**Kick-off: 24-port Cat6 shielded patch panel, 19 inch, 1U**

Network installers need a panel that ends 24 screened building cables at the rear and offers 24 RJ45 ports at the front. We plan 20,000 a year at a factory cost of 40 dollars or less.

**Fits and mates**
- Rack to IEC 60297: front 482.6 × 43.7 mm, M6 fixings at 465.1 × 31.75 mm, body through a 450 mm opening. Other 1U units sit directly above and below.
- Depth: 140 mm at most behind the front face, everything included. Mass: 1.6 kg at most.
- Ports to IEC 60603-7: plug opening 11.9 × 6.8 mm.
- Wires are ended with the installers' 110 punch-down tool, at 3.81 mm spacing: 24 to 26 AWG, solid or stranded, 0.9 to 1.45 mm over the insulation.
- Cables are 6 to 7.5 mm across. Their screens must be bonded without tools, and each cable needs a place for a tie.
- A separate sheet cover must snap on. Its two tabs, 4 × 2 mm and 1 mm proud, point rearward. They sit 420 mm apart, 99 mm behind the front face and 25.5 mm above the underside.

**Performance**
- Cat6 connecting hardware to TIA-568: near-end crosstalk 54 dB or better at 100 MHz, 46 dB at 250 MHz.
- Power over Ethernet: 57 V, 0.6 A a pair.
- Any port's screen to the panel's M6 earth point: 0.1 ohm at most. An earth lead for the cabinet's M6 stud is included.

**Loads, with the panel held only by its ears**
- 150 N down from the punch-down tool, at any port.
- 50 N pull on a latched plug.
- 60 N from the 24 cables together.

**Environment:** dry indoor cabinets; no sealing needed.

Layout, materials, processes and suppliers are open.

# The design

Positions are in mm: y behind the front face, z above the underside.

**1. What the loads ask.** The last wire of a port lies 56 behind the face, and the cables hang at about 105. Together they tip the panel with 150 × 0.056 + 60 × 0.105 = 14.7 N m. With the tool at mid-panel, two ears share this over 31.75 mm, so each lower rack screw is pulled with about 230 N. At an end port the nearer ear takes 92% of the blow, and its lower screw about 340 N. The ears therefore get two sheets, 3 mm in all. The punch blow also bends the panel between its ears, and it must not break solder joints.

**2. Ports on shared boards.** Snap-in shielded modules would be easy to replace, but they need 24 small boards and 24 cable clamps. The 40 dollar aim speaks against them. One board for all ports would be about 390 long, and one bad port would scrap 24. I choose three boards of eight ports, 135 × 67.5 × 1.6 FR4. The ports stand 16.2 apart and the jacks are 16 wide.

**3. Wires punched from above, in line with their port.** On an upright board the tool would come from the rear, where the cables lie in its way. So the boards lie flat, and nothing fixed covers the blocks: the top flanges end at y = 16 and the blocks begin at 26.
Eight slots at 3.81 make a block 32.2 long. Set crosswise, four blocks fill 128.8 of the board's width, so eight need two rows. The front row's wires would then cross the rear blocks, and track lengths would differ from port to port. Set lengthwise, every port is alike. That takes more depth, which the 140 limit allows.

**4. A bare tray behind a painted front.** One folded sheet would need most of its surface masked from paint, because the cable screens must touch metal. Two pieces avoid that. The tray is bare galvanised DX51D; the front panel is the same steel, powder coated. Both are 1.5 thick. They have about 92,000 mm² of sheet, so 92,000 × 1.5 × 0.00785 = 1,080 g. At 2 mm they would weigh 360 g more, and the panel would pass 1.6 kg.
Nine countersunk rivets join them from below. Their heads lie flush because another unit sits close underneath. The countersinks stay unpainted and earth the front. Side cheeks tie the tray's floor to the flange of its wall.

**5. Posts under the punch blow.** The front wall stops the boards but doesn't carry them, so without support they would stick out 57 ahead of the deck. The tray's floor has 27 lanced posts, one on each side of every block, in rows at y = 31 and 47. Neighbouring posts are only 23 apart, and bending grows with the cube of the free length. The posts come out of the tray's own die, where bought spacers would be 27 more pieces to set.
The deck's top is at z = 10. Solder tails then clear the floor by 5.6, and the thumb screws end 1.3 above the underside.

**6. The jack.** A PBT-GF30 V0 housing holds eight phosphor bronze hairpin springs, 0.45 thick. They leave it in two rows, 2.1 apart in height. Each should press the plug with about 1 to 1.7 N, an estimate still to be tested. Thick gold goes only where the plug wipes, for cost. V0 plastic suits contacts that carry 57 V.
A plug's pull goes through two catches into the housing, through two pegs into the board, and from the board's front edge into the tray's wall. Capacitors etched in the board cancel the crosstalk of plug and springs.

**7. The punch-down block.** A polycarbonate block holds eight slotted phosphor bronze blades. The slit is 0.28 wide, narrower than two 0.16 strands side by side, so it also grips stranded 26 AWG. The blades' heels stand on the board and pass the blow on to it.

**8. Screens bonded by hand.** A clamp for each cable would need 24 screws. One clamp between two cables needs 12, which serves the cost. Each is 0.8 hardened C45 steel under an M3 thumb screw. Lifted 3, it leaves 8.2 of height for a 7.5 cable. The deck's rear edge has 23 T-shaped fingers and one slot, a tie place for each cable.

**9. The way to earth.** A nickel-plated brass shell 0.2 thick wraps each jack. Two fingers touch the plug's screen, and one presses on the tray's bare wall. From there the path is tray, M6 stud, serrated washers and lead. The stud stands on a lug behind the tie fingers, within reach of a spanner.

**10. Cover catches.** Two clips of 0.5 stainless 301 have windows of 5 × 2.6 for the cover's tabs.

**Making 20,000 a year**
- Tray: progressive die, including posts, tapped collars and cheeks. The collars give 2.8 of thread for M3 and 2.6 for M2.5.
- Front panel: one piercing and blanking die, then a brake; reliefs free the ears from the bends.
- Clips, clamps, shells, springs and blades: progressive dies. The clamps are hardened, tumbled, plated and baked.
- Housings and blocks: two-part moulds, 0.6 degree draft on most faces, no undercuts.
- Thumb screws: cold headed, thread and knurl rolled.
- Boards: two layers, wave soldered.
- Bought: M2.5 × 5 board screws, 3.2 blind rivets, M6 weld stud, nut, washers, and a 2.5 mm² lead with ring terminals.

**Assembly**
1. Press the springs into the housings and bend their tails down. Slide on the shells and fold their rear flaps.
2. Press the blades into the blocks from below.
3. Set eight jacks and eight blocks on each board, and solder.
4. Stake the tray's cheeks; weld on the clips and the stud.
5. Slide the front panel on and rivet it from below.
6. Lower each board, slide it forward into its window and screw it down.
7. Fit clamps and thumb screws, then the earth lead. Test every port.

**Check against the brief**
- Rack: met, except for the sag under the punch-down tool (see the loads). Front 482.6 × 43.7, slots at 465.1 × 31.75, body 442.
- Depth: met, 126 over the earth lug.
- Mass: met, 1.4 kg without cover and rack screws.
- Plug opening: met, 11.9 × 6.8 at its inner end, where draft makes it smallest.
- 110 tool: spacing met at 3.81. Contact on all wire sizes is to be tested. Stranded 26 AWG is the weak case, at about 2 N.
- Cables: room for 6 to 7.5, hand-tightened clamps and 24 tie places are met. Grip is to be tested. A cable that is already punched down needs its clamp taken off first.
- Cover: the windows are at the tabs' places, with 1 of play in width and 0.6 in height. The snap is to be tested.
- Cat6: to be tested. The smallest estimated margin is 0.5 dB, less than the estimate's own error, so the etched capacitors must be trimmed on samples before the panel is sold as Cat6.
- Power over Ethernet: to be tested for heating at 0.6 A a pair, and for insulation between contacts and to the shell at 57 V.
- Earth, 0.1 ohm: to be tested. The lead is included, and its free ring's 6.4 hole fits the cabinet's M6 stud.
- 150 N, 50 N and 60 N: strength to be tested, sag missed. Under the tool the panel's middle should sink 1.0 to 1.3. That is more than the 0.75 between 1U units, so it may touch the one below. Most stress lies in the narrow bars between the front windows. Before release the front must be made stiffer, within the 0.2 kg that the mass limit leaves, until a sample under the tool's 150 N and the cables' 60 N together sinks less than 0.75. The model still has the front without this stiffening.
- Environment: met; zinc and plating suffice in dry cabinets.
- Cost: not costed. Parts, tools and labour at 20,000 a year must be added up against the 40 dollars before release. Shared boards, lanced posts, 12 clamps and selective gold serve it.

One more point is open: a six-position phone plug overbends the two outer springs. Either these springs must be reshaped to survive it, or a warning against such plugs must be agreed on; neither is done yet.

design.py (build123d, millimetres) builds the pieces and their assembly, and ends with product, the parts list, where each made piece names the folder of its shop programs. Its other words: bodies: what moves as one, the first standing still; joins: how the copies of a body hold; joints: a tree, each at 0 in the pose drawn; after: joints that move first; holds_by: the pair that keeps a setting, or hand, or load; stops: copies that meet at the end of a range; cables: drawn only; order: each copy with the way it comes from, and how far; show: about six seconds of the product at work; stands: false if it is held, hung or bolted down; mounted: what a wall, door or bench holds; set: formed after fitting; comes_out: pulls right out; carries: the load of its use; yearly: how many are made in a year; spec: the ratings, loads, sizes and flows of such a product; turn: leaves its place by turning; tools: tool points with their payload.

FILE: design.py
from math import cos, dist, radians, sin, tan

from build123d import *


# Front panel and tray. The front face is y = 0; the cables leave toward -y.
T, BEND_R = 1.5, 1.5
PANEL_W, PANEL_H, EAR_R = 482.6, 43.7, 3.5  # IEC 60297, 19 inch, 1U
RACK_X, RACK_Z = 465.1, 31.75  # IEC 60297 hole centres
PANEL_SLOT, TRAY_SLOT = (11.5, 7), (12.5, 8)
BODY_W, RELIEF_W, PANEL_RELIEF, TRAY_RELIEF = 442, 3.2, 3.8, 5.9
TOP_FLANGE, LOW_FLANGE = 16, 20
TRAY_FLANGE, TRAY_TOP = 14.5, PANEL_H - T - 0.6  # the wall's own flange
OPENING_W, OPENING_Z = 417, (7.5, 29)
SILL_W, SILL_Z = 402, 11  # under the jacks the wall rises: it stops the boards, and the shells' fingers press on it
CHEEK_Y, CHEEK_KNEE, CHEEK_RIDGE, CHEEK_GAP, CHEEK_NOTCH = -49, 10.5, -14, 0.3, (-7.5, 28.5)
KEY_Y, KEY_W, KEY_NOTCH = -9.5, 3, (2.5, 3.6)
KEY_HEAD = (4.4, 0.4)  # each cheek's key is staked: it fills its notch in the wall's flange and spreads over it
DECK_W, DECK_Z, DECK_Y, REAR_Y, STEP_ANGLE = 435, 10, -60.2, -110, 75
FINGER_PITCH, FINGER_HEAD, FINGER_NECK, HEAD_Y, ROOT_Y = 16.8, 12, 6, -106, -99
LUG_W, LUG_Y, STUD_D, STUD_L = 14, -126, 6, 16
STUD_HOLE, STUD_HEAD = 6.2, (11, 1)  # the head is projection-welded under the lug
TIE_SLOT, TIE_AT = (2.4, 4), (12 * FINGER_PITCH, -100)
RIVET_D, RIVET_HOLE, RIVET_HEAD, RIVET_CONE, RIVET_BULB = 3.2, 3.4, 6, 120, (4.8, 2.5)  # blind rivets, set from below
RIVET_Y, RIVET_PITCH = -12, 48.6  # three under each board, between its jacks
POST_W, POST_YS = 4, (-31, -47)  # lanced posts in two rows, one on each side of every block

# Boards. Their y is the product's.
BOARD_W, BOARD_T, BOARD_FRONT, BOARD_REAR, BOARD_PITCH, PORT_PITCH = 135, 1.6, -3, -70.5, 136.5, 16.2
BOARD_SCREWS, SCREW_HEAD, SCREW_DOME = [(-42, -66), (54.5, -66)], 6.5, (2.2, 2.1)
BOARD_SCREW_D, BOARD_SCREW_PITCH, BOARD_SCREW_L, BOARD_HOLE = 2.5, 0.45, 5, 3.2  # M2.5
PIN_HOLE, PEG_HOLE, LEG_HOLE, BLADE_HOLE, TAIL = 0.9, 3.2, 1.9, 1.1, 3
BOARD_NOTCH = (5, 1.7, 0.6)  # width, depth and radius: lets a shell's earth finger through

# Jack, latch up. Its origin is the foot of its face.
JACK_W, JACK_H, JACK_D, SHELL_T, DRAFT = 16, 16.2, 16.5, 0.2, 0.6
MOUTH_W, MOUTH_H, MOUTH_Z, LATCH_W, LEVER_W = 11.9, 6.8, 4.6, 6.3, 4.06  # IEC 60603-7 (RJ45)
CATCH_Y, STOP_Y, NOSE_Y, CATCH_Z, LATCH_Z = -2.4, -8.7, -11, 13, 15  # IEC 60603-7 (RJ45)
LEAD_IN, NOSE_Z = 0.35, 8.3  # the mouth's chamfer, and the floor of the room for the plug's nose
BAY_W, BAY_Z = 8.4, (1.15, 4.45)  # the springs' room
TOOTH_W, TOOTH_L, COMB_Y = 0.44, 1, -11.4  # a comb along the back and the roof keeps the springs' tips apart
LEDGE_Y, LEDGE_RAMP = -10.2, 0.8  # the comb's roof holds them down, preloaded
CORE_W, CORE_R, ANCHOR_Y, INNER_WALL = 12.6, 0.2, -14, 1.2
SOLE_ROOM = (8, 0.2)  # the sole stands clear of the board's combs, which it would detune
PEG_D, PEG_X, PEG_Y = PEG_HOLE + 0.08, 5.715, -9.5  # hexagons whose corners crush; they take a plug's push and pull
LEG_W, LEGS = 1.6, [(-1, -14.8), (1, -12.2)]  # side and y; staggered, so that jacks stand close
FOOT_Y, FOOT_ROOM, TOE_X, TOE_Y = -3.3, 0.3, 4.6, -5.2  # the face folds under the housing and is soldered by two toes
EARTH_W, EARTH_Y, EARTH_Z, EARTH_FREE = 4, -4, -6.4, 3  # a finger of the foot presses on the tray's bare wall, bent 3 degrees further
FLAP_Z, FLAP_SLIT, SHELL_MARGIN, LEVER_CUT = 5.3, 5.5, 0.5, 1
RETURN_Y, SIDE_Y = -2, -2.2  # the face's edges turn back and stiffen the fingers' roots; the sides begin behind them
TOUCH_W, TOUCH_L, TOUCH_X, TOUCH_ANGLE, TOUCH_ROOM = 3.5, 5.2, 6.25, 6.5, (13.3, -6.5)  # fingers that press on the plug's screen
CURL_L, CURL_ANGLE, CURL_R = 0.9, 30, 0.6  # all fingers end turned away from what they touch

# Jack springs, of spring-temper bronze. A plug's blade presses each down by 0.5 to 0.9, with 1 to 1.7 N
SPRING_T, SPRING_W, SPRING_R, SPRING_PITCH, SPRING_POINT = 0.45, 0.45, 0.9, 1.02, 0.12
SPRING_NOSE, SPRING_ANGLE, SPRING_L, SPRING_FREE, CRANK_Y = (-1.8, 3.8), 18, 9.3, 2.5, -4
SHANK_W, SHANK_Y, SHANK_END = 0.6, -16, 1.5  # wider from the barbs round the hairpin, where it is strained most
SHOULDER, SPRING_HOLE, FUNNEL = (1, 0.8), (0.62, 0.48), 0.25  # the shoulder seats on the housing's wall
BARB, BARB_L = 0.05, 0.6  # barbs on springs and blades bite so deep
NEAR_ROW, FAR_ROW = (-17.6, 1.8), (-20.14, 3.9)  # y of the tails, and z where they leave the housing

# Punch-down block, for the 110 tool. The slots end on the plinth, against which its knife cuts.
BLOCK_W, BLOCK_L, BLOCK_H, BLOCK_Y, PLINTH_H, TOWER_W, SOLE_GAP = 7.2, 32.2, 10.7, -42.4, 4.2, 5.8, (6, 0.4)
WIRE_PITCH, WIRE_MOUTH = 3.81, (2, 1)
WIRE_SLOT, RIB_GAP, RIB_X = 1.4, 0.7, 2.2  # for cores of 0.9 to 1.45, which the ribs hold until they are punched
POCKET_W, POCKET_END = 1.3, 0.5
BLADE_T, BLADE_W, BLADE_WAIST, BLADE_TOP, BLADE_H = 0.35, 2.7, 1.6, 2.1, 8  # tapered arms of spring-temper bronze, 120 N/mm each
BLADE_HEEL, BLADE_TAIL = 1.7, (0.8, 2.6)
SLIT, SLIT_ROOT, SLIT_EYE, SLIT_MOUTH = 0.28, 1.2, (0.8, 4), (0.8, 1.1)

# Shield clamps and thumb screws, for two cables of 6 to 7.5 whose screens are folded back over their jackets
CLAMP_T, CLAMP_W, CLAMP_H, CLAMP_Y, CLAMP_HOLE, CLAMP_LIFT = 0.8, 8, 6, -89, 3.2, 3
WEB_X, WEB_R, WING_X, WING_R, WING_ANGLE = 3.7, 1.2, 13, 3.4, 70
TAB_HOLE, TAB_HOLE_X = 2.5, 13.2
TAB_W, TAB_L = 1.5, 4.5  # tabs that keep the clamp from turning
KNOB_D, KNOB_H, KNOB_EDGE, NECK_D, NECK_H, KNURLS, KNURL_DEPTH = 8, 5, 0.6, 5, 3.6, 24, 0.2
THUMB_D, THUMB_PITCH, THUMB_L = 3, 0.5, 9.5
THUMB_COLLAR, BOARD_COLLAR = 1.3, 1.1  # tapped collars under the deck, as high as the holes' metal gives

CLIP_T, CLIP_R, CLIP_X, CLIP_Y = 0.5, 2, 215, -96.6
CLIP_SLOT = (7.2, 3)  # no longer than the stem needs, which leaves the earth lug a wide root
CLIP_FOOT, CLIP_SWING = 12, 60  # the foot goes down through the slot at this slant, and is spot-welded under the deck
CLIP_STEM_W, CLIP_HEAD_W, CLIP_LEAN, CLIP_FLARE, CLIP_TIP_R = 6.6, 10, 8, 30, 4.5
CLIP_STEM, CLIP_TIP, CLIP_SHOULDER, CLIP_WINDOW, CLIP_WINDOW_AT = 20, 7.5, (11.3, 14), (5, 2.6), 17.4

# Earth point
NUT_AF, NUT_H = 10, 5.2  # ISO 4032, M6
WASHER_D, WASHER_T, SERRATED_T, RING_T, RING_D, RING_HOLE = 13, 1, 1.3, 0.8, 12, 6.4
RING_NECK, RING_BEND, BARREL_D, SLEEVE_AT, SLEEVE_L, SLEEVE_D, LEAD_D = 7.5, 11, 4, 1.8, 10.5, 6, 3.5

RACK_HOLES = [(i * RACK_X / 2, (PANEL_H + j * RACK_Z) / 2) for i in (-1, 1) for j in (-1, 1)]
BOARD_Z = DECK_Z + BOARD_T
BOARD_XS = [i * BOARD_PITCH for i in (-1, 0, 1)]
PORT_XS = [(i - 3.5) * PORT_PITCH for i in range(8)]
WINDOW = (7 * PORT_PITCH + JACK_W + 1, JACK_H + 0.8)
PINS = [((i - 3.5) * SPRING_PITCH, *(FAR_ROW if i % 2 else NEAR_ROW)) for i in range(8)]
WIRE_YS = [(3.5 - i) * WIRE_PITCH for i in range(8)]
LEG_X, MOUTH_TOP, MOUTH_MID = (JACK_W - SHELL_T) / 2, MOUTH_Z + MOUTH_H, MOUTH_Z + MOUTH_H / 2
NOTCH_XS = [(i - 11.5) * FINGER_PITCH for i in range(24)]
CLAMP_XS = NOTCH_XS[1::2]
TAB_HOLES = [(x + side * TAB_HOLE_X, CLAMP_Y) for x in CLAMP_XS for side in (-1, 1)]
POSTS = [(b + i * PORT_PITCH, POST_YS[i % 2]) for b in BOARD_XS for i in range(-4, 5)]
RIVETS = [(b + i * RIVET_PITCH, RIVET_Y) for b in BOARD_XS for i in (-1, 0, 1)]
LEG_HOLES = [*[(side * LEG_X, y) for side, y in LEGS], (-TOE_X, TOE_Y), (TOE_X, TOE_Y)]
DECK_SCREWS = [(b + x, y) for b in BOARD_XS for x, y in BOARD_SCREWS]
COLLARS = [(THUMB_D, THUMB_PITCH, THUMB_COLLAR, [(x, CLAMP_Y) for x in CLAMP_XS]), (BOARD_SCREW_D, BOARD_SCREW_PITCH, BOARD_COLLAR, DECK_SCREWS)]
STUD_AT = ((LUG_W - DECK_W) / 2, LUG_Y + LUG_W / 2)
CLIP_HEEL = (CLIP_R + CLIP_T / 2) * tan(radians(45 + CLIP_LEAN / 2))  # from the stem to where the foot lies flat
CLIP_SLOTS = [(side * (CLIP_X - CLIP_STEM_W / 2), CLIP_Y - CLIP_HEEL + CLIP_SLOT[1] / 2) for side in (-1, 1)]
BARREL = Location((RING_NECK, 0, 0), (0, -RING_BEND, 0)) * Location((SLEEVE_AT, 0, BARREL_D / 2), (0, 90, 0))
ABOVE, STANDING = (Align.CENTER, Align.MIN), (Align.CENTER, Align.CENTER, Align.MIN)


def step(point, length, angle):
    return point[0] + length * cos(radians(angle)), point[1] + length * sin(radians(angle))


def mirrored(half):
    """An outline from its right half."""
    return half + [(-x, *rest) for x, *rest in reversed(half)]


def rounded(corners):
    """A face from its corners, (x, y) or (x, y, radius)."""
    with BuildSketch() as face:
        Polygon(*[c[:2] for c in corners], align=None)
        for radius in {c[2] for c in corners if len(c) > 2}:
            spots = [c[:2] for c in corners if c[2:] == (radius,)]
            fillet([v for v in face.vertices() if any(dist((v.X, v.Y), s) < 0.001 for s in spots)], radius)
    return face.sketch


def bent(path, t):
    """The section of bent sheet from its middle line: an end, corners (u, v, inner radius), an end."""
    with BuildSketch() as section:
        with BuildLine():
            FilletPolyline([p[:2] for p in path], radius=[p[2] + t / 2 for p in path[1:-1]])
        trace(line_width=t)
    return section.sketch


def across(y):
    """An x-z plane at y; its normal points to the rear."""
    return Plane.XZ.offset(-y)


# Middle lines of the bent pieces
PANEL_PATH = [(-LOW_FLANGE, T / 2), (-T / 2, T / 2, BEND_R), (-T / 2, PANEL_H - T / 2, BEND_R), (-TOP_FLANGE, PANEL_H - T / 2)]
STEP_Y = DECK_Y + (DECK_Z - 2 * T) / tan(radians(STEP_ANGLE))
TRAY_PATH = [(ROOT_Y + 5, DECK_Z - T / 2), (DECK_Y, DECK_Z - T / 2, BEND_R), (STEP_Y, 1.5 * T, BEND_R),
             (-1.5 * T, 1.5 * T, BEND_R), (-1.5 * T, TRAY_TOP - T / 2, BEND_R), (-TRAY_FLANGE, TRAY_TOP - T / 2)]
CHEEK_PATH = [(DECK_W / 2, 1.5 * T), ((BODY_W - T) / 2, 1.5 * T, BEND_R), ((BODY_W - T) / 2, CHEEK_KNEE / 2)]
POST_PATH = [(-BEND_R - T, 1.5 * T), (0, 1.5 * T, BEND_R), (0, DECK_Z)]
POST_ROOT, POST_L = -BEND_R - T / 2, radians(90) * (BEND_R + 0.38 * T) + DECK_Z - 2 * T - BEND_R  # the lance, with its bend allowance
SIDES_PATH = mirrored([(LEG_X, 0), (LEG_X, JACK_H - SHELL_T / 2, SHELL_T)])
FLAPS_PATH = [(FOOT_Y, SHELL_T / 2), (-SHELL_T / 2, SHELL_T / 2, SHELL_T), (-SHELL_T / 2, JACK_H - SHELL_T / 2, SHELL_T),
              (SHELL_T / 2 - JACK_D, JACK_H - SHELL_T / 2, SHELL_T), (SHELL_T / 2 - JACK_D, FLAP_Z)]
RETURN_PATH = mirrored([(LEG_X, RETURN_Y), (LEG_X, -SHELL_T / 2, SHELL_T)])
TOE_PATH = [FLAPS_PATH[0], (TOE_Y, SHELL_T / 2, SHELL_T), (TOE_Y, -TAIL)]
EARTH_KNEE, TOUCH_KNEE = (-2 * T - 0.4 * SHELL_T, EARTH_Z), step((TOUCH_X, -SHELL_T / 2), TOUCH_L, 270 - TOUCH_ANGLE)
EARTH_PATH = [FLAPS_PATH[0], (EARTH_Y, SHELL_T / 2, SHELL_T), (*EARTH_KNEE, CURL_R), step(EARTH_KNEE, CURL_L, 270 - CURL_ANGLE)]
TOUCH_PATH = [(JACK_W / 2 - 2 * SHELL_T, -SHELL_T / 2), (TOUCH_X, -SHELL_T / 2, SHELL_T), (*TOUCH_KNEE, CURL_R), step(TOUCH_KNEE, CURL_L, 270 + CURL_ANGLE)]
SPRING_TIP = step(SPRING_NOSE, SPRING_L, 180 - SPRING_ANGLE)
LEDGE_Z = step(SPRING_TIP, SPRING_T / 2, 90 - SPRING_ANGLE)[1]
HAIRPIN = [(SPRING_NOSE[0], NEAR_ROW[1], SPRING_R), (*SPRING_NOSE, SPRING_R), SPRING_TIP]
SHORT_SPRING = [(NEAR_ROW[0], -TAIL), (*NEAR_ROW, SPRING_R), *HAIRPIN]
LONG_SPRING = [(FAR_ROW[0], -TAIL), (*FAR_ROW, SPRING_R), (CRANK_Y - FAR_ROW[1] + NEAR_ROW[1], FAR_ROW[1], SPRING_R),
               (CRANK_Y, NEAR_ROW[1], SPRING_R), *HAIRPIN]
FOLD_L = radians(90) * (1 + 0.38) * SHELL_T  # bend allowance of the rear flap
FLAP_L = FOLD_L + JACK_H - 2 * SHELL_T - FLAP_Z
KNOB = [(NECK_D / 2, 0), (NECK_D / 2, NECK_H), (KNOB_D / 2 - KNOB_EDGE / 2, NECK_H), (KNOB_D / 2, NECK_H + KNOB_EDGE / 2),
        (KNOB_D / 2, NECK_H + KNOB_H - KNOB_EDGE), (KNOB_D / 2 - KNOB_EDGE, NECK_H + KNOB_H), (0, NECK_H + KNOB_H)]
CROWN_Z = CLAMP_H - CLAMP_T / 2
CLAMP_PATH = mirrored([(WING_X, -TAB_L), (WING_X, CROWN_Z, WING_R),
                       (WEB_X + (CLAMP_H - CLAMP_T) / tan(radians(WING_ANGLE)), CROWN_Z, WING_R), (WEB_X, CLAMP_T / 2, WEB_R)])
CLIP_KNEE = step((0, 0), CLIP_STEM, 90 + CLIP_LEAN)
CLIP_PATH = [(-CLIP_FOOT, 0), (0, 0, CLIP_R), (*CLIP_KNEE, CLIP_R), step(CLIP_KNEE, CLIP_TIP, 90 + CLIP_LEAN + CLIP_FLARE)]


def ear(root, relief):
    """The right ear from its lower relief to its upper one, as (x, z)."""
    inner, outer = BODY_W / 2 + RELIEF_W, PANEL_W / 2
    return [(root, relief, 0.6), (inner, relief, 0.6), (inner, 0, 0.6), (outer, 0, EAR_R), (outer, PANEL_H, EAR_R),
            (inner, PANEL_H, 0.6), (inner, PANEL_H - relief, 0.6), (BODY_W / 2, PANEL_H - relief, 0.6)]


def cheek():
    """A cheek above its bend, as (y, z), before its key is staked. Its notch leaves room for the ear in the blank."""
    (notch_y, notch_z), wall, top = CHEEK_NOTCH, -2 * T - CHEEK_GAP, TRAY_TOP - T - CHEEK_GAP
    rear, front, tip = KEY_Y - KEY_W / 2, KEY_Y + KEY_W / 2, TRAY_TOP - T + (KEY_NOTCH[1] * T + KEY_HEAD[0] * KEY_HEAD[1]) / KEY_W
    return [(CHEEK_Y, CHEEK_KNEE, 1), (CHEEK_RIDGE, top, 1), (rear, top, 0.6), (rear, tip, 0.6), (front, tip, 0.6),
            (front, top, 0.6), (wall, top, BEND_R), (wall, notch_z, 0.6), (notch_y, notch_z, 1)]


def opening():
    """The opening in the tray's wall, as (x, z)."""
    low, high = OPENING_Z
    return mirrored([(SILL_W / 2, SILL_Z), (SILL_W / 2, low), (OPENING_W / 2, low), (OPENING_W / 2, high)])


def rear_edge():
    """The deck's rear edge from left to right: the earth lug, then T fingers for cable ties."""
    gap, bay, left = (FINGER_PITCH - FINGER_HEAD) / 2, (FINGER_PITCH - FINGER_NECK) / 2, -DECK_W / 2
    notch = mirrored([(-gap, REAR_Y, 1), (-gap, HEAD_Y, 1), (-bay, HEAD_Y, 0.6), (-bay, ROOT_Y, 0.6)])
    return [(left, LUG_Y, 1), (left + LUG_W, LUG_Y, 1), (left + LUG_W, REAR_Y, 1),
            *[(x + u, y, r) for x in NOTCH_XS for u, y, r in notch], (DECK_W / 2, REAR_Y, 2)]


def shell_mouth():
    """The right edge of the opening in the shell's face, upward, as (x, z)."""
    sill, lintel, catch = MOUTH_Z - SHELL_MARGIN, MOUTH_TOP + SHELL_MARGIN, CATCH_Z + SHELL_MARGIN
    mouth, latch, lever = (w / 2 + SHELL_MARGIN for w in (MOUTH_W, LATCH_W, LEVER_W))
    return [(mouth, sill), (mouth, lintel), (latch, lintel), (latch, catch), (lever, catch)]


def blade_outline():
    """The slotted blade's right edge and the right side of its slit, from the tail's tip to the slit's root. Its heel stands on the board."""
    (tail_w, tail_l), (mouth_x, mouth_h), (eye_w, eye_z), side = BLADE_TAIL, SLIT_MOUTH, SLIT_EYE, BLADE_W / 2 - BARB
    edge = [(tail_w / 4, -tail_l), (tail_w / 2, 0.5 - tail_l), (tail_w / 2, 0, 0.1), (BLADE_HEEL / 2, 0), (side + 2 * BARB, SOLE_GAP[1]),
            (side + 2 * BARB, SLIT_ROOT), (side, SLIT_ROOT + BARB_L), (BLADE_WAIST / 2, PLINTH_H + 1), (BLADE_TOP / 2, BLADE_H, 0.1)]
    return edge, [(mouth_x, BLADE_H), (SLIT / 2, BLADE_H - mouth_h, 0.5), (SLIT / 2, eye_z), (eye_w / 2, SLIT_ROOT, 0.33)]


def spring_barb():
    """The right edge of a spring from its barb's ramp to its shoulder, as (x, y)."""
    y, side, tip, (width, length) = ANCHOR_Y - BARB_L, SHANK_W / 2, SPRING_HOLE[0] / 2 + BARB, SHOULDER
    return [(side, y - 1.5 * BARB_L), (tip, y - BARB_L), (tip, y), (side, y), (side, ANCHOR_Y), (width / 2, ANCHOR_Y),
            (width / 2, ANCHOR_Y + length), (side, ANCHOR_Y + length)]


def make_front_panel():
    tangent = T + BEND_R
    with BuildPart() as panel:
        with BuildSketch(Plane.YZ):
            add(bent(PANEL_PATH, T))
        extrude(amount=BODY_W / 2, both=True)
        with BuildSketch(across(0)):
            add(rounded(mirrored([(BODY_W / 2, tangent), *ear(BODY_W / 2, PANEL_RELIEF), (BODY_W / 2, PANEL_H - tangent)])))
        extrude(amount=T)
        with BuildSketch(across(0)):
            with Locations(RACK_HOLES):
                SlotOverall(*PANEL_SLOT)
            with Locations([(x, BOARD_Z + JACK_H / 2) for x in BOARD_XS]):
                Rectangle(*WINDOW)
        extrude(amount=T, mode=Mode.SUBTRACT)
        with Locations((0, KEY_Y, PANEL_H)), GridLocations(BODY_W, 0, 2, 1):
            Box(2 * KEY_NOTCH[0], KEY_NOTCH[1], 2 * T, mode=Mode.SUBTRACT)
        with Locations(Plane.XY.rotated((0, 180, 0))), Locations(RIVETS):
            CounterSinkHole(RIVET_HOLE / 2, RIVET_HEAD / 2, T, RIVET_CONE)
    return panel.part

def make_tray(staked=True):
    low, high, deck_front = 2 * T + BEND_R, TRAY_TOP - T - BEND_R, TRAY_PATH[0][0]
    with BuildPart() as tray:
        with BuildSketch(Plane.YZ):  # deck, step, floor and wall
            add(bent(TRAY_PATH, T))
        extrude(amount=DECK_W / 2, both=True)
        with BuildSketch(Plane.YZ):  # the wall's flange
            add(bent([(-1.5 * T, PANEL_H / 2), *TRAY_PATH[-2:]], T))
        extrude(amount=BODY_W / 2, both=True)
        with Locations((0, KEY_Y, TRAY_TOP)), GridLocations(BODY_W, 0, 2, 1):
            Box(2 * KEY_NOTCH[0], KEY_NOTCH[1], 2 * T, mode=Mode.SUBTRACT)
        with BuildSketch(across(-T)):  # ears
            add(rounded(mirrored([(DECK_W / 2, low), *ear(DECK_W / 2, TRAY_RELIEF), (BODY_W / 2, high)])))
        extrude(amount=T)
        with BuildSketch(across(-T)):
            with Locations(RACK_HOLES):
                SlotOverall(*TRAY_SLOT)
            add(rounded(opening()))
        extrude(amount=T, mode=Mode.SUBTRACT)
        with BuildSketch(across(CHEEK_NOTCH[0])):  # cheeks
            add(bent(CHEEK_PATH, T))
        fold = extrude(amount=CHEEK_NOTCH[0] - CHEEK_Y)
        with BuildSketch(Plane.YZ.offset(BODY_W / 2 - T)):
            add(rounded([(CHEEK_Y, low), *cheek(), (CHEEK_NOTCH[0], low)]))
        mirror([fold, extrude(amount=T)], Plane.YZ)
        if staked:
            keys = [(side * (BODY_W - T) / 2, KEY_Y, TRAY_TOP - T) for side in (-1, 1)]
            with Locations(keys), Locations((0, 0, T)):
                Box(T, KEY_W, T, align=STANDING, mode=Mode.SUBTRACT)
                Box(T, *KEY_HEAD, align=STANDING)
            with Locations(keys):
                Box(T, KEY_NOTCH[1], T, align=STANDING)
        with BuildSketch(Plane.XY.offset(DECK_Z)):  # fingers and lug
            add(rounded([(-DECK_W / 2, deck_front), *rear_edge(), (DECK_W / 2, deck_front)]))
        extrude(amount=-T)
        for d, _, height, places in COLLARS:
            with Locations([(x, y, DECK_Z - T - height) for x, y in places]):
                Cylinder((d + T) / 2, height, align=STANDING)
        with BuildSketch():
            for d, *_, places in [*COLLARS, (TAB_HOLE, TAB_HOLES), (STUD_HOLE, [STUD_AT]), (RIVET_HOLE, RIVETS)]:
                with Locations(places):
                    Circle(d / 2)
            with Locations(CLIP_SLOTS):
                Rectangle(*CLIP_SLOT)
            with Locations(TIE_AT):
                Rectangle(*TIE_SLOT)
            with Locations([(x, y + POST_ROOT) for x, y in POSTS]):
                Rectangle(POST_W, POST_L, align=ABOVE)
        extrude(amount=DECK_Z, mode=Mode.SUBTRACT)
        with BuildSketch(Plane.YZ):  # posts
            add(bent(POST_PATH, T))
        post = extrude(amount=POST_W / 2, both=True, mode=Mode.PRIVATE)
        with Locations(POSTS):
            add(post)
    return tray.part


def make_cover_clip(side):
    """side: 1 right, -1 left. The origin is the outer end of the foot's bend."""
    stem, tip = (Plane((0, *at), (1, 0, 0), (0, -cos(radians(a)), -sin(radians(a))))
                 for at, a in [((0, 0), CLIP_LEAN), (CLIP_KNEE, CLIP_LEAN + CLIP_FLARE)])
    with BuildPart() as clip:
        with BuildSketch(Plane.YZ):
            add(bent(CLIP_PATH, CLIP_T))
        extrude(amount=-CLIP_HEAD_W)
        with BuildSketch(stem):
            Polygon((-CLIP_STEM_W, -CLIP_FOOT), (-CLIP_STEM_W, CLIP_SHOULDER[0]), (-CLIP_HEAD_W, CLIP_SHOULDER[1]),
                    (-CLIP_HEAD_W, -CLIP_FOOT), align=None)
            with Locations((-CLIP_HEAD_W / 2, CLIP_WINDOW_AT)):
                Rectangle(*CLIP_WINDOW)
        extrude(amount=CLIP_FOOT + 1, both=True, mode=Mode.SUBTRACT)
        corners = [e for e in clip.edges() if abs(tip.to_local_coords(e.center()).Y - CLIP_TIP) < 0.01 and e.length < 1]
        fillet(corners, CLIP_TIP_R)
    return clip.part if side > 0 else mirror(clip.part, Plane.YZ)


def make_board():
    width, depth, radius = BOARD_NOTCH
    with BuildPart() as board:
        with BuildSketch():
            with Locations((0, BOARD_REAR)):
                Rectangle(BOARD_W, BOARD_FRONT - BOARD_REAR, align=ABOVE)
            with Locations([(x, BOARD_FRONT) for x in PORT_XS]):
                RectangleRounded(width, 2 * depth, radius, mode=Mode.SUBTRACT)
            for d, places in [(PIN_HOLE, [pin[:2] for pin in PINS]), (PEG_HOLE, [(-PEG_X, PEG_Y), (PEG_X, PEG_Y)]),
                              (LEG_HOLE, LEG_HOLES), (BLADE_HOLE, [(0, BLOCK_Y + y) for y in WIRE_YS])]:
                with Locations([(port + x, y) for port in PORT_XS for x, y in places]):
                    Circle(d / 2, mode=Mode.SUBTRACT)
            with Locations(BOARD_SCREWS):
                Circle(BOARD_HOLE / 2, mode=Mode.SUBTRACT)
        extrude(amount=BOARD_T)
    return board.part


def jack_cores(from_front):
    """The housing's rooms that open to its face, or to its back. Each has its nominal size at its deep end."""
    if from_front:
        rooms = [(MOUTH_W, MOUTH_Z, MOUTH_TOP, STOP_Y), (LATCH_W, MOUTH_MID, CATCH_Z, CATCH_Y), (LEVER_W, MOUTH_MID, LATCH_Z, CATCH_Y),
                 (BAY_W, *BAY_Z, ANCHOR_Y), (BAY_W - 0.2, BAY_Z[0] + 0.2, MOUTH_MID, STOP_Y - 0.2), (LATCH_W, NOSE_Z, MOUTH_TOP + 0.3, NOSE_Y),
                 (TOUCH_ROOM[0], MOUTH_MID - TOUCH_W / 2 - 0.1, MOUTH_MID + TOUCH_W / 2 + 0.1, TOUCH_ROOM[1]),
                 (JACK_W + 1, -1, FOOT_ROOM, TOE_Y - 0.4)]
    else:
        rooms = [(CORE_W, FLAP_Z, LATCH_Z - 0.1, COMB_Y - INNER_WALL), (LATCH_W, MOUTH_TOP - 0.1, LATCH_Z, CATCH_Y),
                 (CORE_W - 0.4, MOUTH_TOP + INNER_WALL, LATCH_Z, CATCH_Y)]
    rooms.append((SOLE_ROOM[0], -1, SOLE_ROOM[1], PEG_Y))
    mouth = 0 if from_front else -JACK_D
    with BuildPart() as cores:
        for width, low, high, deep in rooms:
            with BuildSketch(across(deep)):
                with Locations((0, low)):
                    RectangleRounded(width, high - low, CORE_R, align=ABOVE)
            extrude(amount=deep - mouth, taper=-DRAFT)
        if from_front:
            for width, low, high, _ in rooms[:2]:  # lead-ins
                with BuildSketch(across(-SHELL_T - LEAD_IN)):
                    with Locations((0, low)):
                        Rectangle(width, high - low, align=ABOVE)
                extrude(amount=-SHELL_T - LEAD_IN, taper=-45)
            with BuildSketch(Plane.YZ):  # the comb's room, under its ledge
                Polygon((STOP_Y, BAY_Z[1] - 0.2), (STOP_Y, LEDGE_Z + LEDGE_RAMP), (LEDGE_Y, LEDGE_Z), (COMB_Y, LEDGE_Z),
                        (COMB_Y, BAY_Z[1] - 0.2), align=None)
            extrude(amount=4 * SPRING_PITCH - TOOTH_W / 2, both=True)
            with BuildSketch([Plane.YZ.offset(x + SPRING_PITCH / 2) for x, *_ in PINS[:-1]]):  # its teeth
                Polygon((COMB_Y, BAY_Z[1] + 0.1), (COMB_Y + TOOTH_L, BAY_Z[1] + 0.2), (COMB_Y + TOOTH_L, LEDGE_Z - TOOTH_L),
                        (STOP_Y - 0.3, LEDGE_Z - 0.2), (STOP_Y - 0.3, LEDGE_Z + LEDGE_RAMP), (COMB_Y, LEDGE_Z + LEDGE_RAMP), align=None)
            extrude(amount=TOOTH_W / 2, both=True, mode=Mode.SUBTRACT)
            with BuildSketch(Plane.YZ):  # funnels to the springs' holes
                half = SPRING_HOLE[1] / 2
                Polygon((0, half + FUNNEL), (-2 * FUNNEL, half), (-2 * FUNNEL, -half), (0, -half - FUNNEL), align=None)
            funnel = extrude(amount=SPRING_HOLE[0] / 2, both=True, mode=Mode.PRIVATE)
            with Locations([(x, ANCHOR_Y, z) for x, _, z in PINS]):
                add(funnel)
    return cores.part


def make_jack_housing():
    with BuildPart() as housing:
        with BuildSketch(across(PEG_Y)) as parting:
            RectangleRounded(JACK_W - 2 * SHELL_T, JACK_H - SHELL_T, 0.4, align=ABOVE)
        extrude(amount=PEG_Y + JACK_D - SHELL_T, taper=DRAFT)
        extrude(parting.sketch, amount=PEG_Y + SHELL_T, taper=DRAFT)
        with BuildSketch(Plane.XY.offset(-TAIL)):
            with Locations((-PEG_X, PEG_Y), (PEG_X, PEG_Y)):
                RegularPolygon(PEG_D / 2, 6)
        extrude(amount=TAIL + 0.5)
        chamfer(housing.edges().group_by(Axis.Z)[0], 0.5)
        add([jack_cores(True), jack_cores(False)], mode=Mode.SUBTRACT)
        with BuildSketch(across(ANCHOR_Y)):  # holes that grip the springs
            with Locations([(x, z) for x, _, z in PINS]):
                Rectangle(*SPRING_HOLE)
        extrude(amount=JACK_D, mode=Mode.SUBTRACT)
    return housing.part


def make_jack_shell(shut=True):
    """Open, its rear flap stands straight out, so that it slides over the housing."""
    fold = 2 * SHELL_T
    path = FLAPS_PATH if shut else [*FLAPS_PATH[:3], (-JACK_D + fold - FLAP_L, JACK_H - SHELL_T / 2)]
    with BuildPart() as shell:
        with BuildSketch(across(SIDE_Y)):
            add(bent(SIDES_PATH, SHELL_T))
        extrude(amount=JACK_D - fold + SIDE_Y)
        with BuildSketch(Plane.YZ):
            add(bent(path, SHELL_T))
        extrude(amount=JACK_W / 2 - fold, both=True)
        with BuildSketch(Plane.XY.offset(JACK_H / 2)):
            add(bent(RETURN_PATH, SHELL_T))
        extrude(amount=JACK_H / 2 - 3 * SHELL_T, both=True)
        with Locations([(side * LEG_X, y, -TAIL) for side, y in LEGS]):
            Box(SHELL_T, LEG_W, TAIL, align=STANDING)
        for tongue, width, x in [(EARTH_PATH, EARTH_W, 0), (TOE_PATH, LEG_W, -TOE_X), (TOE_PATH, LEG_W, TOE_X)]:
            with BuildSketch(Plane.YZ.offset(x)):
                add(bent(tongue, SHELL_T))
            extrude(amount=width / 2, both=True)
        with BuildSketch(across(0)):
            add(rounded(mirrored([*shell_mouth(), (shell_mouth()[-1][0], JACK_H)])))
        extrude(amount=LEVER_CUT, mode=Mode.SUBTRACT)
        with Locations((0, fold - JACK_D, JACK_H)):  # a slit eases the last fold
            Box(FLAP_SLIT, fold if shut else FOLD_L, 2 * fold,
                align=(Align.CENTER, Align.MAX, Align.CENTER), mode=Mode.SUBTRACT)
        with BuildSketch(Plane.XY.offset(MOUTH_MID)):
            add(bent(TOUCH_PATH, SHELL_T))
            mirror(about=Plane.YZ)
        extrude(amount=TOUCH_W / 2, both=True)
    return shell.part


def make_spring(path):
    arm = Plane((0, *SPRING_NOSE), (1, 0, 0), (0, *step((0, 0), 1, 90 - SPRING_ANGLE)))
    with BuildPart() as spring:
        with BuildSketch(Plane.YZ):
            add(bent(path, SPRING_T))
        extrude(amount=SHANK_W / 2, both=True)
        for plane, start, depth in [(arm, -SHANK_END, SPRING_T), (Plane.XY, SHANK_Y, JACK_H)]:  # the contact arm and the tail are narrower
            with BuildSketch(plane):
                with Locations((0, start)), GridLocations(SPRING_W + SHANK_W, 0, 2, 1):
                    Rectangle(SHANK_W, JACK_D, align=(Align.CENTER, Align.MAX))
            extrude(amount=depth, both=True, mode=Mode.SUBTRACT)
        with BuildSketch(Plane.XY.offset(next(z for y, z, *_ in path if z > 0))):
            Polygon(*mirrored(spring_barb()), align=None)
        extrude(amount=SPRING_T / 2, both=True)
        chamfer([e for e in spring.edges() if any(dist(tuple(e.center())[1:], end) < 0.001 for end in (path[0], path[-1]))], SPRING_POINT)
    return spring.part


def block_pockets(way):
    """The blades' pockets above (1) or below (-1) the slots' floor. Their narrow ends guide the blades' edges."""
    end = BLADE_W / 2 - BARB
    with BuildPart() as pockets:
        with BuildSketch(Plane.XY.offset(PLINTH_H)):
            with Locations([(0, y) for y in WIRE_YS]):
                Polygon(*mirrored([(POCKET_END / 2, -end), (POCKET_W / 2, -end / 2), (POCKET_W / 2, end / 2), (POCKET_END / 2, end)]), align=None)
        extrude(amount=way * BLOCK_H, taper=-DRAFT)
    return pockets.part


def make_block():
    rib, (mouth_w, mouth_h) = (WIRE_SLOT - RIB_GAP) / 2, WIRE_MOUTH
    wall = [(RIB_X - 1.5 * rib, WIRE_SLOT / 2), (RIB_X - 0.1, RIB_GAP / 2), (RIB_X + 0.1, RIB_GAP / 2), (RIB_X + 1.5 * rib, WIRE_SLOT / 2),
            (BLOCK_W, WIRE_SLOT / 2)]
    with BuildPart() as block:
        for width, height in [(BLOCK_W, PLINTH_H), (TOWER_W, BLOCK_H)]:
            with BuildSketch():
                Rectangle(width, BLOCK_L)
            extrude(amount=height, taper=DRAFT)
        fillet(block.edges().group_by(Axis.Z)[-1], 0.4)
        Box(SOLE_GAP[0], BLOCK_L, SOLE_GAP[1], align=STANDING, mode=Mode.SUBTRACT)
        with BuildSketch(Plane.XY.offset(PLINTH_H)):  # wire slots with their ribs
            with Locations([(0, y) for y in WIRE_YS]):
                Polygon(*mirrored([(x, -y) for x, y in wall] + wall[::-1]), align=None)
        extrude(amount=BLOCK_H, taper=-DRAFT, mode=Mode.SUBTRACT)
        with BuildSketch(Plane.YZ):  # lead-ins
            with Locations([(y, BLOCK_H) for y in WIRE_YS]):
                Polygon(*mirrored([(RIB_GAP / 2, -mouth_h), (mouth_w / 2, 0)]), align=None)
        extrude(amount=BLOCK_W, both=True, mode=Mode.SUBTRACT)
        add([block_pockets(1), block_pockets(-1)], mode=Mode.SUBTRACT)
    return block.part


def make_blade():
    edge, slit = blade_outline()
    with BuildPart() as blade:
        with BuildSketch(Plane.XZ):
            add(rounded(mirrored(edge + slit)))
        extrude(amount=BLADE_T / 2, both=True)
    return blade.part


def make_shield_clamp():
    with BuildPart() as clamp:
        with BuildSketch(Plane.XZ):
            add(bent(CLAMP_PATH, CLAMP_T))
        extrude(amount=CLAMP_W / 2, both=True)
        with BuildSketch():
            with GridLocations(0, CLAMP_W / 2 + TAB_W / 2, 1, 2):
                Rectangle(3 * WING_X, (CLAMP_W - TAB_W) / 2)
        extrude(amount=-TAB_L, mode=Mode.SUBTRACT)
        Hole(CLAMP_HOLE / 2)
    return clamp.part


def make_thumb_screw():
    with BuildPart() as screw:
        with BuildSketch(Plane.XZ):
            Polygon((0, -THUMB_L), (THUMB_D / 2 - THUMB_PITCH, -THUMB_L), (THUMB_D / 2, THUMB_PITCH - THUMB_L),
                    (THUMB_D / 2, 0), *KNOB, align=None)
        revolve(axis=Axis.Z)
        with BuildSketch(Plane.XY.offset(NECK_H)):  # straight knurl
            with PolarLocations(KNOB_D / 2, KNURLS):
                Rectangle(KNURL_DEPTH * 2 ** 0.5, KNURL_DEPTH * 2 ** 0.5, rotation=45)
        extrude(amount=KNOB_H, mode=Mode.SUBTRACT)
    return screw.part

def make_board_screw():
    r, (dome_r, top) = BOARD_SCREW_D / 2, SCREW_DOME
    with BuildPart() as screw:
        with BuildSketch(Plane.XZ):
            add(rounded([(0, -BOARD_SCREW_L), (r, -BOARD_SCREW_L, 0.3), (r, 0), (SCREW_HEAD / 2, 0),
                         (SCREW_HEAD / 2, 0.5), (dome_r, 0.5), (dome_r, top, 1.2), (0, top)]))
        revolve(axis=Axis.Z)
        with BuildSketch(Plane.XY.offset(top)):  # cross recess
            Rectangle(2.6, 0.6)
            Rectangle(0.6, 2.6)
        extrude(amount=-1.3, mode=Mode.SUBTRACT)
    return screw.part


def make_rivet():
    """As set: flush below, bulged on the floor, the mandrel's head inside. Its shank's swelling into the holes isn't drawn"""
    sunk, (bulb_d, bulb_h) = (RIVET_HEAD - RIVET_D) / 2 / tan(radians(RIVET_CONE / 2)), RIVET_BULB
    with BuildPart() as rivet:
        with BuildSketch(Plane.XZ):
            add(rounded([(0, T), (1, T), (1, 0), (RIVET_HEAD / 2, 0), (RIVET_D / 2, sunk), (RIVET_D / 2, 2 * T), (bulb_d / 2, 2 * T),
                         (bulb_d / 2, 2 * T + bulb_h, 1.2), (0, 2 * T + bulb_h)]))
        revolve(axis=Axis.Z)
    return rivet.part


def make_stud():
    head_d, head_h = STUD_HEAD
    with BuildPart() as stud:
        Cylinder(STUD_D / 2, STUD_L, align=STANDING)
        chamfer(stud.edges().sort_by(Axis.Z)[-1], 0.6)
        with Locations((0, 0, -head_h)):
            Cylinder(head_d / 2, head_h, align=STANDING)
    return stud.part


def make_nut():
    r = NUT_AF / 2
    with BuildPart() as nut:
        with BuildSketch():
            RegularPolygon(r, 6, major_radius=False)
        extrude(amount=NUT_H)
        with BuildSketch(Plane.XZ):
            Polygon((STUD_D / 2, 0), (r, 0), (r + 1, 0.6), (r + 1, NUT_H - 0.6), (r, NUT_H), (STUD_D / 2, NUT_H), align=None)
        revolve(axis=Axis.Z, mode=Mode.INTERSECT)
    return nut.part


def make_washer():
    with BuildPart() as washer:
        Cylinder(WASHER_D / 2, WASHER_T, align=STANDING)
        Hole(RING_HOLE / 2)
    return washer.part


def make_serrated_washer():
    """DIN 6798 A 6.4, 11 across and 0.7 thick, as pressed."""
    with BuildPart() as washer:
        with Locations((0, 0, SERRATED_T / 2)):
            Cylinder(4.3, 0.7)
            with PolarLocations(4.75, 12):
                Box(1.4, 1.4, 0.7, rotation=(30, 0, 0))
        Hole(RING_HOLE / 2)
    return washer.part


def make_ring_terminal():
    with BuildPart() as terminal:
        with BuildSketch(Plane.XZ):
            add(bent([(0, RING_T / 2), (RING_NECK, RING_T / 2, 1), step((RING_NECK, RING_T / 2), SLEEVE_AT + 0.5, RING_BEND)], RING_T))
        extrude(amount=BARREL_D / 2, both=True)
        Cylinder(RING_D / 2, RING_T, align=STANDING)
        Hole(RING_HOLE / 2)
        with Locations(BARREL):
            Cylinder(BARREL_D / 2, SLEEVE_L / 2, align=STANDING)
    return terminal.part


def make_sleeve():
    with BuildPart() as sleeve:
        with BuildSketch(Plane.XZ):
            Polygon((BARREL_D / 2, 0.6), (SLEEVE_D / 2 - 0.3, 0.6), (SLEEVE_D / 2 - 0.3, 4.5), (SLEEVE_D / 2, 5.5),
                    (SLEEVE_D / 2, SLEEVE_L), (BARREL_D / 2, SLEEVE_L), align=None)
        revolve(axis=Axis.Z)
    return sleeve.part


PORTS = [b + x for b in BOARD_XS for x in PORT_XS]
STACK = [DECK_Z + sum([WASHER_T, SERRATED_T, RING_T, SERRATED_T, WASHER_T][:i]) for i in range(6)]
RINGS = [Location((*STUD_AT, STACK[2]), (0, 0, 2)),
         Location((180, -94.5, DECK_Z + RING_D / 2), (90, 0, 0)) * Location((0, 0, 0), (0, 0, 189))]
CLIP_Z = DECK_Z - T - CLIP_T / 2

if __name__ == "__main__":
    housing, shell, block, blade = make_jack_housing(), make_jack_shell(), make_block(), make_blade()
    short_spring, long_spring = make_spring(SHORT_SPRING), make_spring(LONG_SPRING)
    board, board_screw, rivet = make_board(), make_board_screw(), make_rivet()
    clamp, thumb_screw = make_shield_clamp(), make_thumb_screw()
    washer, serrated, terminal, sleeve = make_washer(), make_serrated_washer(), make_ring_terminal(), make_sleeve()
    assembly = Compound(children=[
        Location() * make_tray(),  # Tray-1
        Location() * make_front_panel(),  # Front panel-1
        *[Location((x, y, 0)) * rivet for x, y in RIVETS],  # Rivet
        Location((-CLIP_X, CLIP_Y, CLIP_Z)) * make_cover_clip(-1),  # Left cover clip-1
        Location((CLIP_X, CLIP_Y, CLIP_Z)) * make_cover_clip(1),  # Right cover clip-1
        *[Location((x, 0, DECK_Z)) * board for x in BOARD_XS],  # Board
        *[Location((x, y, BOARD_Z)) * board_screw for x, y in DECK_SCREWS],  # Board screw
        *[Location((x, 0, BOARD_Z)) * housing for x in PORTS],  # Jack housing
        *[Location((x, 0, BOARD_Z)) * shell for x in PORTS],  # Jack shell
        *[Location((x + u, 0, BOARD_Z)) * short_spring for x in PORTS for u, *_ in PINS[::2]],  # Short contact spring
        *[Location((x + u, 0, BOARD_Z)) * long_spring for x in PORTS for u, *_ in PINS[1::2]],  # Long contact spring
        *[Location((x, BLOCK_Y, BOARD_Z)) * block for x in PORTS],  # Punch-down block
        *[Location((x, BLOCK_Y + y, BOARD_Z), (0, 0, 90)) * blade for x in PORTS for y in WIRE_YS],  # IDC contact
        *[Location((x, CLAMP_Y, DECK_Z)) * clamp for x in CLAMP_XS],  # Shield clamp
        *[Location((x, CLAMP_Y, DECK_Z + CLAMP_T)) * thumb_screw for x in CLAMP_XS],  # Thumb screw
        Location((*STUD_AT, DECK_Z - T)) * make_stud(),  # Earth stud-1
        *[Location((*STUD_AT, z)) * washer for z in (STACK[0], STACK[4])],  # Washer
        *[Location((*STUD_AT, z)) * serrated for z in (STACK[1], STACK[3])],  # Serrated washer
        Location((*STUD_AT, STACK[5]), (0, 0, 40)) * make_nut(),  # Earth nut-1
        *[ring * terminal for ring in RINGS],  # Ring terminal
        *[ring * BARREL * sleeve for ring in RINGS],  # Terminal sleeve
    ])


def named(piece, count, group=0):
    """The names of the group-th run of count copies."""
    return [f"{piece}-{group * count + i + 1}" for i in range(count)]


def springs(port):
    return named("Short contact spring", 4, port) + named("Long contact spring", 4, port)


def port_joins(port):
    housing, shell, block, board = f"Jack housing-{port + 1}", f"Jack shell-{port + 1}", f"Punch-down block-{port + 1}", f"Board-{port // 8 + 1}"
    blades = named("IDC contact", 8, port)
    return [[shell, housing, "stake"],  # its flap is folded shut behind the housing, not upset
            [housing, board, "press"], *[[s, housing, "press"] for s in springs(port)], *[[b, block, "press"] for b in blades],
            *[[tail, board, "solder"] for tail in [shell, *springs(port), *blades]]]


def port_groups(port):
    n = port + 1
    jack = [{"put": [f"Jack housing-{n}"]},
            *[{"put": named(f"{kind} contact spring", 4, port), "from": FRONT, "travel": 28} for kind in ("Short", "Long")],
            {"put": [f"Jack shell-{n}"], "from": FRONT, "travel": 30}]
    block = [{"put": [f"Punch-down block-{n}"]}, {"put": named("IDC contact", 8, port), "from": DOWN, "travel": 15}]
    return [{"group": f"jack {n}", "steps": jack}, {"group": f"block {n}", "steps": block}]


def module_steps(i):
    ports = range(8 * i, 8 * i + 8)
    fitted = [{"put": [f"@{unit} {port + 1}"], "from": UP, "travel": 20} for unit in ("jack", "block") for port in ports]
    return [*[group for port in ports for group in port_groups(port)],
            {"group": f"module {i + 1}", "steps": [{"put": [f"Board-{i + 1}"]}, *fitted]},
            {"put": [f"@module {i + 1}"], "path": [[0, -20, 4.5], [0, 0, 40]]}]


def lead_end(ring, way):
    place = ring * BARREL * Location((0, 0, SLEEVE_L / 2))
    return ["frame", tuple(place.position), tuple(way * place.z_axis.direction)]


UP, DOWN, FRONT = [0, 0, 1], [0, 0, -1], [0, 1, 0]
TURNS, CLAMPS = 360 * CLAMP_LIFT / THUMB_PITCH, range(1, 13)
LEAD = [(-177, -112, 22.5), (-150, -106, 29), (-104, -103, 21), (-64, -104, 14), (-16, -102, 25), (17, -102, 16),
        (42, -102.5, 8.5), (57, -102.5, 6.5), (122, -102.5, 6.2), (135, -102.5, 6.5), (147, -102.5, 11.7)]
product = {
    "name": "24-port Cat6 shielded patch panel",
    "yearly": 20000,
    "pieces": {
        "Tray": {"folder": "tray", "material": "galvanised steel DX51D", "finish": "zinc steel", "threads": [
            {"male": False, "d": d, "pitch": pitch, "from": [x, y, DECK_Z], "to": [x, y, DECK_Z - T - height]}
            for d, pitch, height, places in COLLARS for x, y in places]},
        "Front panel": {"folder": "front_panel", "material": "galvanised steel DX51D", "finish": "#26292a paint"},
        "Left cover clip": {"folder": "left_cover_clip", "material": "stainless spring steel 301", "finish": "stainless steel"},
        "Right cover clip": {"folder": "right_cover_clip", "material": "stainless spring steel 301", "finish": "stainless steel"},
        "Board": {"folder": "board", "material": "FR4", "finish": "#2f7560 plastic"},
        "Jack housing": {"folder": "jack_housing", "material": "PBT-GF30 V0", "finish": "black plastic"},
        "Jack shell": {"folder": "jack_shell", "material": "brass C260", "finish": "nickel", "set": True},
        "Short contact spring": {"folder": "short_spring", "material": "phosphor bronze", "finish": "gold", "set": True},
        "Long contact spring": {"folder": "long_spring", "material": "phosphor bronze", "finish": "gold", "set": True},
        "Punch-down block": {"folder": "block", "material": "PC V0", "finish": "#d5d8d8 plastic"},
        "IDC contact": {"folder": "idc_contact", "material": "phosphor bronze", "finish": "tin"},
        "Shield clamp": {"folder": "shield_clamp", "material": "steel C45", "finish": "nickel"},
        "Thumb screw": {"folder": "thumb_screw", "material": "cold-heading steel C10C", "finish": "nickel",
                        "threads": [{"male": True, "d": THUMB_D, "pitch": THUMB_PITCH, "from": [0, 0, -THUMB_PITCH], "to": [0, 0, -THUMB_L]}]},
        "Board screw": {"bought": "washer head screw M2.5x5, cross recess", "material": "steel", "finish": "nickel",
                        "threads": [{"male": True, "d": BOARD_SCREW_D, "pitch": BOARD_SCREW_PITCH, "from": [0, 0, 0], "to": [0, 0, -BOARD_SCREW_L]}]},
        "Rivet": {"bought": "countersunk blind rivet ISO 15980 3.2 x 8", "material": "steel", "finish": "zinc steel", "set": True},
        "Earth stud": {"bought": f"projection weld screw M{STUD_D}x{STUD_L}, flat head", "material": "stainless steel 304", "finish": "stainless steel",
                       "threads": [{"male": True, "d": STUD_D, "pitch": 1, "from": [0, 0, T], "to": [0, 0, STUD_L]}]},
        "Earth nut": {"bought": f"ISO4032 M{STUD_D}"},
        "Washer": {"bought": "plain washer 6.4 x 13 x 1", "material": "steel", "finish": "zinc steel"},
        "Serrated washer": {"bought": "serrated lock washer DIN 6798 A 6.4", "material": "spring steel", "finish": "zinc steel"},
        "Ring terminal": {"bought": "insulated ring terminal M6, 2.5 mm2", "material": "copper", "finish": "tin"},
        "Terminal sleeve": {"bought": "insulated ring terminal M6, 2.5 mm2", "material": "PVC", "finish": "#3450a5 plastic"},
    },
    "bodies": {"frame": ["Tray-1"], **{f"screw {n}": [f"Thumb screw-{n}"] for n in CLAMPS}, **{f"clamp {n}": [f"Shield clamp-{n}"] for n in CLAMPS}},
    "joins": [["Earth stud-1", "Tray-1", "weld"], ["Left cover clip-1", "Tray-1", "weld"], ["Right cover clip-1", "Tray-1", "weld"],  # resistance welds
              *[[rivet, sheet, "stake"] for rivet in named("Rivet", len(RIVETS)) for sheet in ("Tray-1", "Front panel-1")],
              *[join for port in range(24) for join in port_joins(port)]],
    "joints": [joint for n, x in zip(CLAMPS, CLAMP_XS) for joint in (
        {"name": f"undo {n}", "type": "screw", "on": "frame", "moves": f"screw {n}", "at": [x, CLAMP_Y, DECK_Z], "axis": UP,
         "pitch": THUMB_PITCH, "range": [0, 360 * THUMB_L / THUMB_PITCH], "comes_out": True},
        {"name": f"lift {n}", "type": "slide", "on": "frame", "moves": f"clamp {n}", "at": [x, CLAMP_Y, DECK_Z], "axis": UP,
         "range": [0, CLAMP_LIFT], "after": {f"undo {n}": TURNS}, "holds_by": [f"Thumb screw-{n}", f"Shield clamp-{n}"]})],
    "stops": [stop for n in CLAMPS for stop in (
        {"joint": f"lift {n}", "at": 0, "between": [f"Shield clamp-{n}", "Tray-1"]},
        {"joint": f"lift {n}", "at": CLAMP_LIFT, "between": [f"Shield clamp-{n}", f"Thumb screw-{n}"]})],  # this stop moves with the screw
    # The earth lead is bought with both rings crimped on; the second only lies on the deck, until it goes to the cabinet's stud
    "cables": [{"d": LEAD_D, "finish": "#b4c24e plastic", "through": [
        lead_end(RINGS[0], 1), *[["frame", point] for point in LEAD], lead_end(RINGS[1], -1)]}],
    "order": [
        {"put": ["Tray-1"]},
        {"put": ["Left cover clip-1", "Right cover clip-1"], "from": [0, *step((0, 0), 1, CLIP_SWING)], "travel": 15,
         "turn": {"at": [0, CLIP_Y - CLIP_HEEL, DECK_Z - T + CLIP_R], "axis": [1, 0, 0], "angle": CLIP_SWING}},
        {"put": ["Earth stud-1"], "from": DOWN, "travel": 20},
        {"put": ["Front panel-1"], "from": FRONT, "travel": 25},
        {"put": named("Rivet", len(RIVETS)), "from": DOWN, "travel": 8},
        *[s for i in range(3) for s in module_steps(i)],
        {"put": named("Board screw", 6), "from": UP, "travel": 10},
        {"put": named("Shield clamp", 12), "from": UP, "travel": 10},
        {"put": named("Thumb screw", 12), "from": UP, "travel": 18},
        *[{"put": put, "from": UP, "travel": 18} for put in (
            ["Washer-1"], ["Serrated washer-1"], ["Ring terminal-1", "Terminal sleeve-1"], ["Serrated washer-2"], ["Washer-2"],
            ["Earth nut-1"], ["Ring terminal-2", "Terminal sleeve-2"])],  # the second ring comes with the first, on the lead
    ],
    "show": [{"move": {f"{joint} {n}": to for n in CLAMPS}, "seconds": seconds}
             for joint, to, seconds in [("undo", TURNS, 2), ("lift", CLAMP_LIFT, 1), ("lift", 0, 1), ("undo", 0, 2)]],
    "carries": [{"on": ["Tray-1"], "newtons": 60}],  # 24 cables
    "stands": False,
    "mounted": ["Tray-1", "Front panel-1"],
    "spec": {"size": [PANEL_W, -LUG_Y, PANEL_H], "grams": 1400,  # open, without cover and rack screws
             "mates": [["Front panel-1", "rack 19 1U"], ["Jack housing-1", "RJ45 jack"]],
             "loads": [{"on": "Punch-down block-12", "newtons": 150, "way": DOWN},  # the punch-down tool
                       {"on": "Jack housing-12", "newtons": 50, "way": FRONT}],  # a pull on a latched plug
             "swap": {"pull": FRONT, "grip": "Front panel-1", "tools": True},
             "amps": {"Short contact spring-1": 0.3, "Long contact spring-1": 0.3, "IDC contact-1": 0.3}},  # power over Ethernet, 0.6 A a pair
}
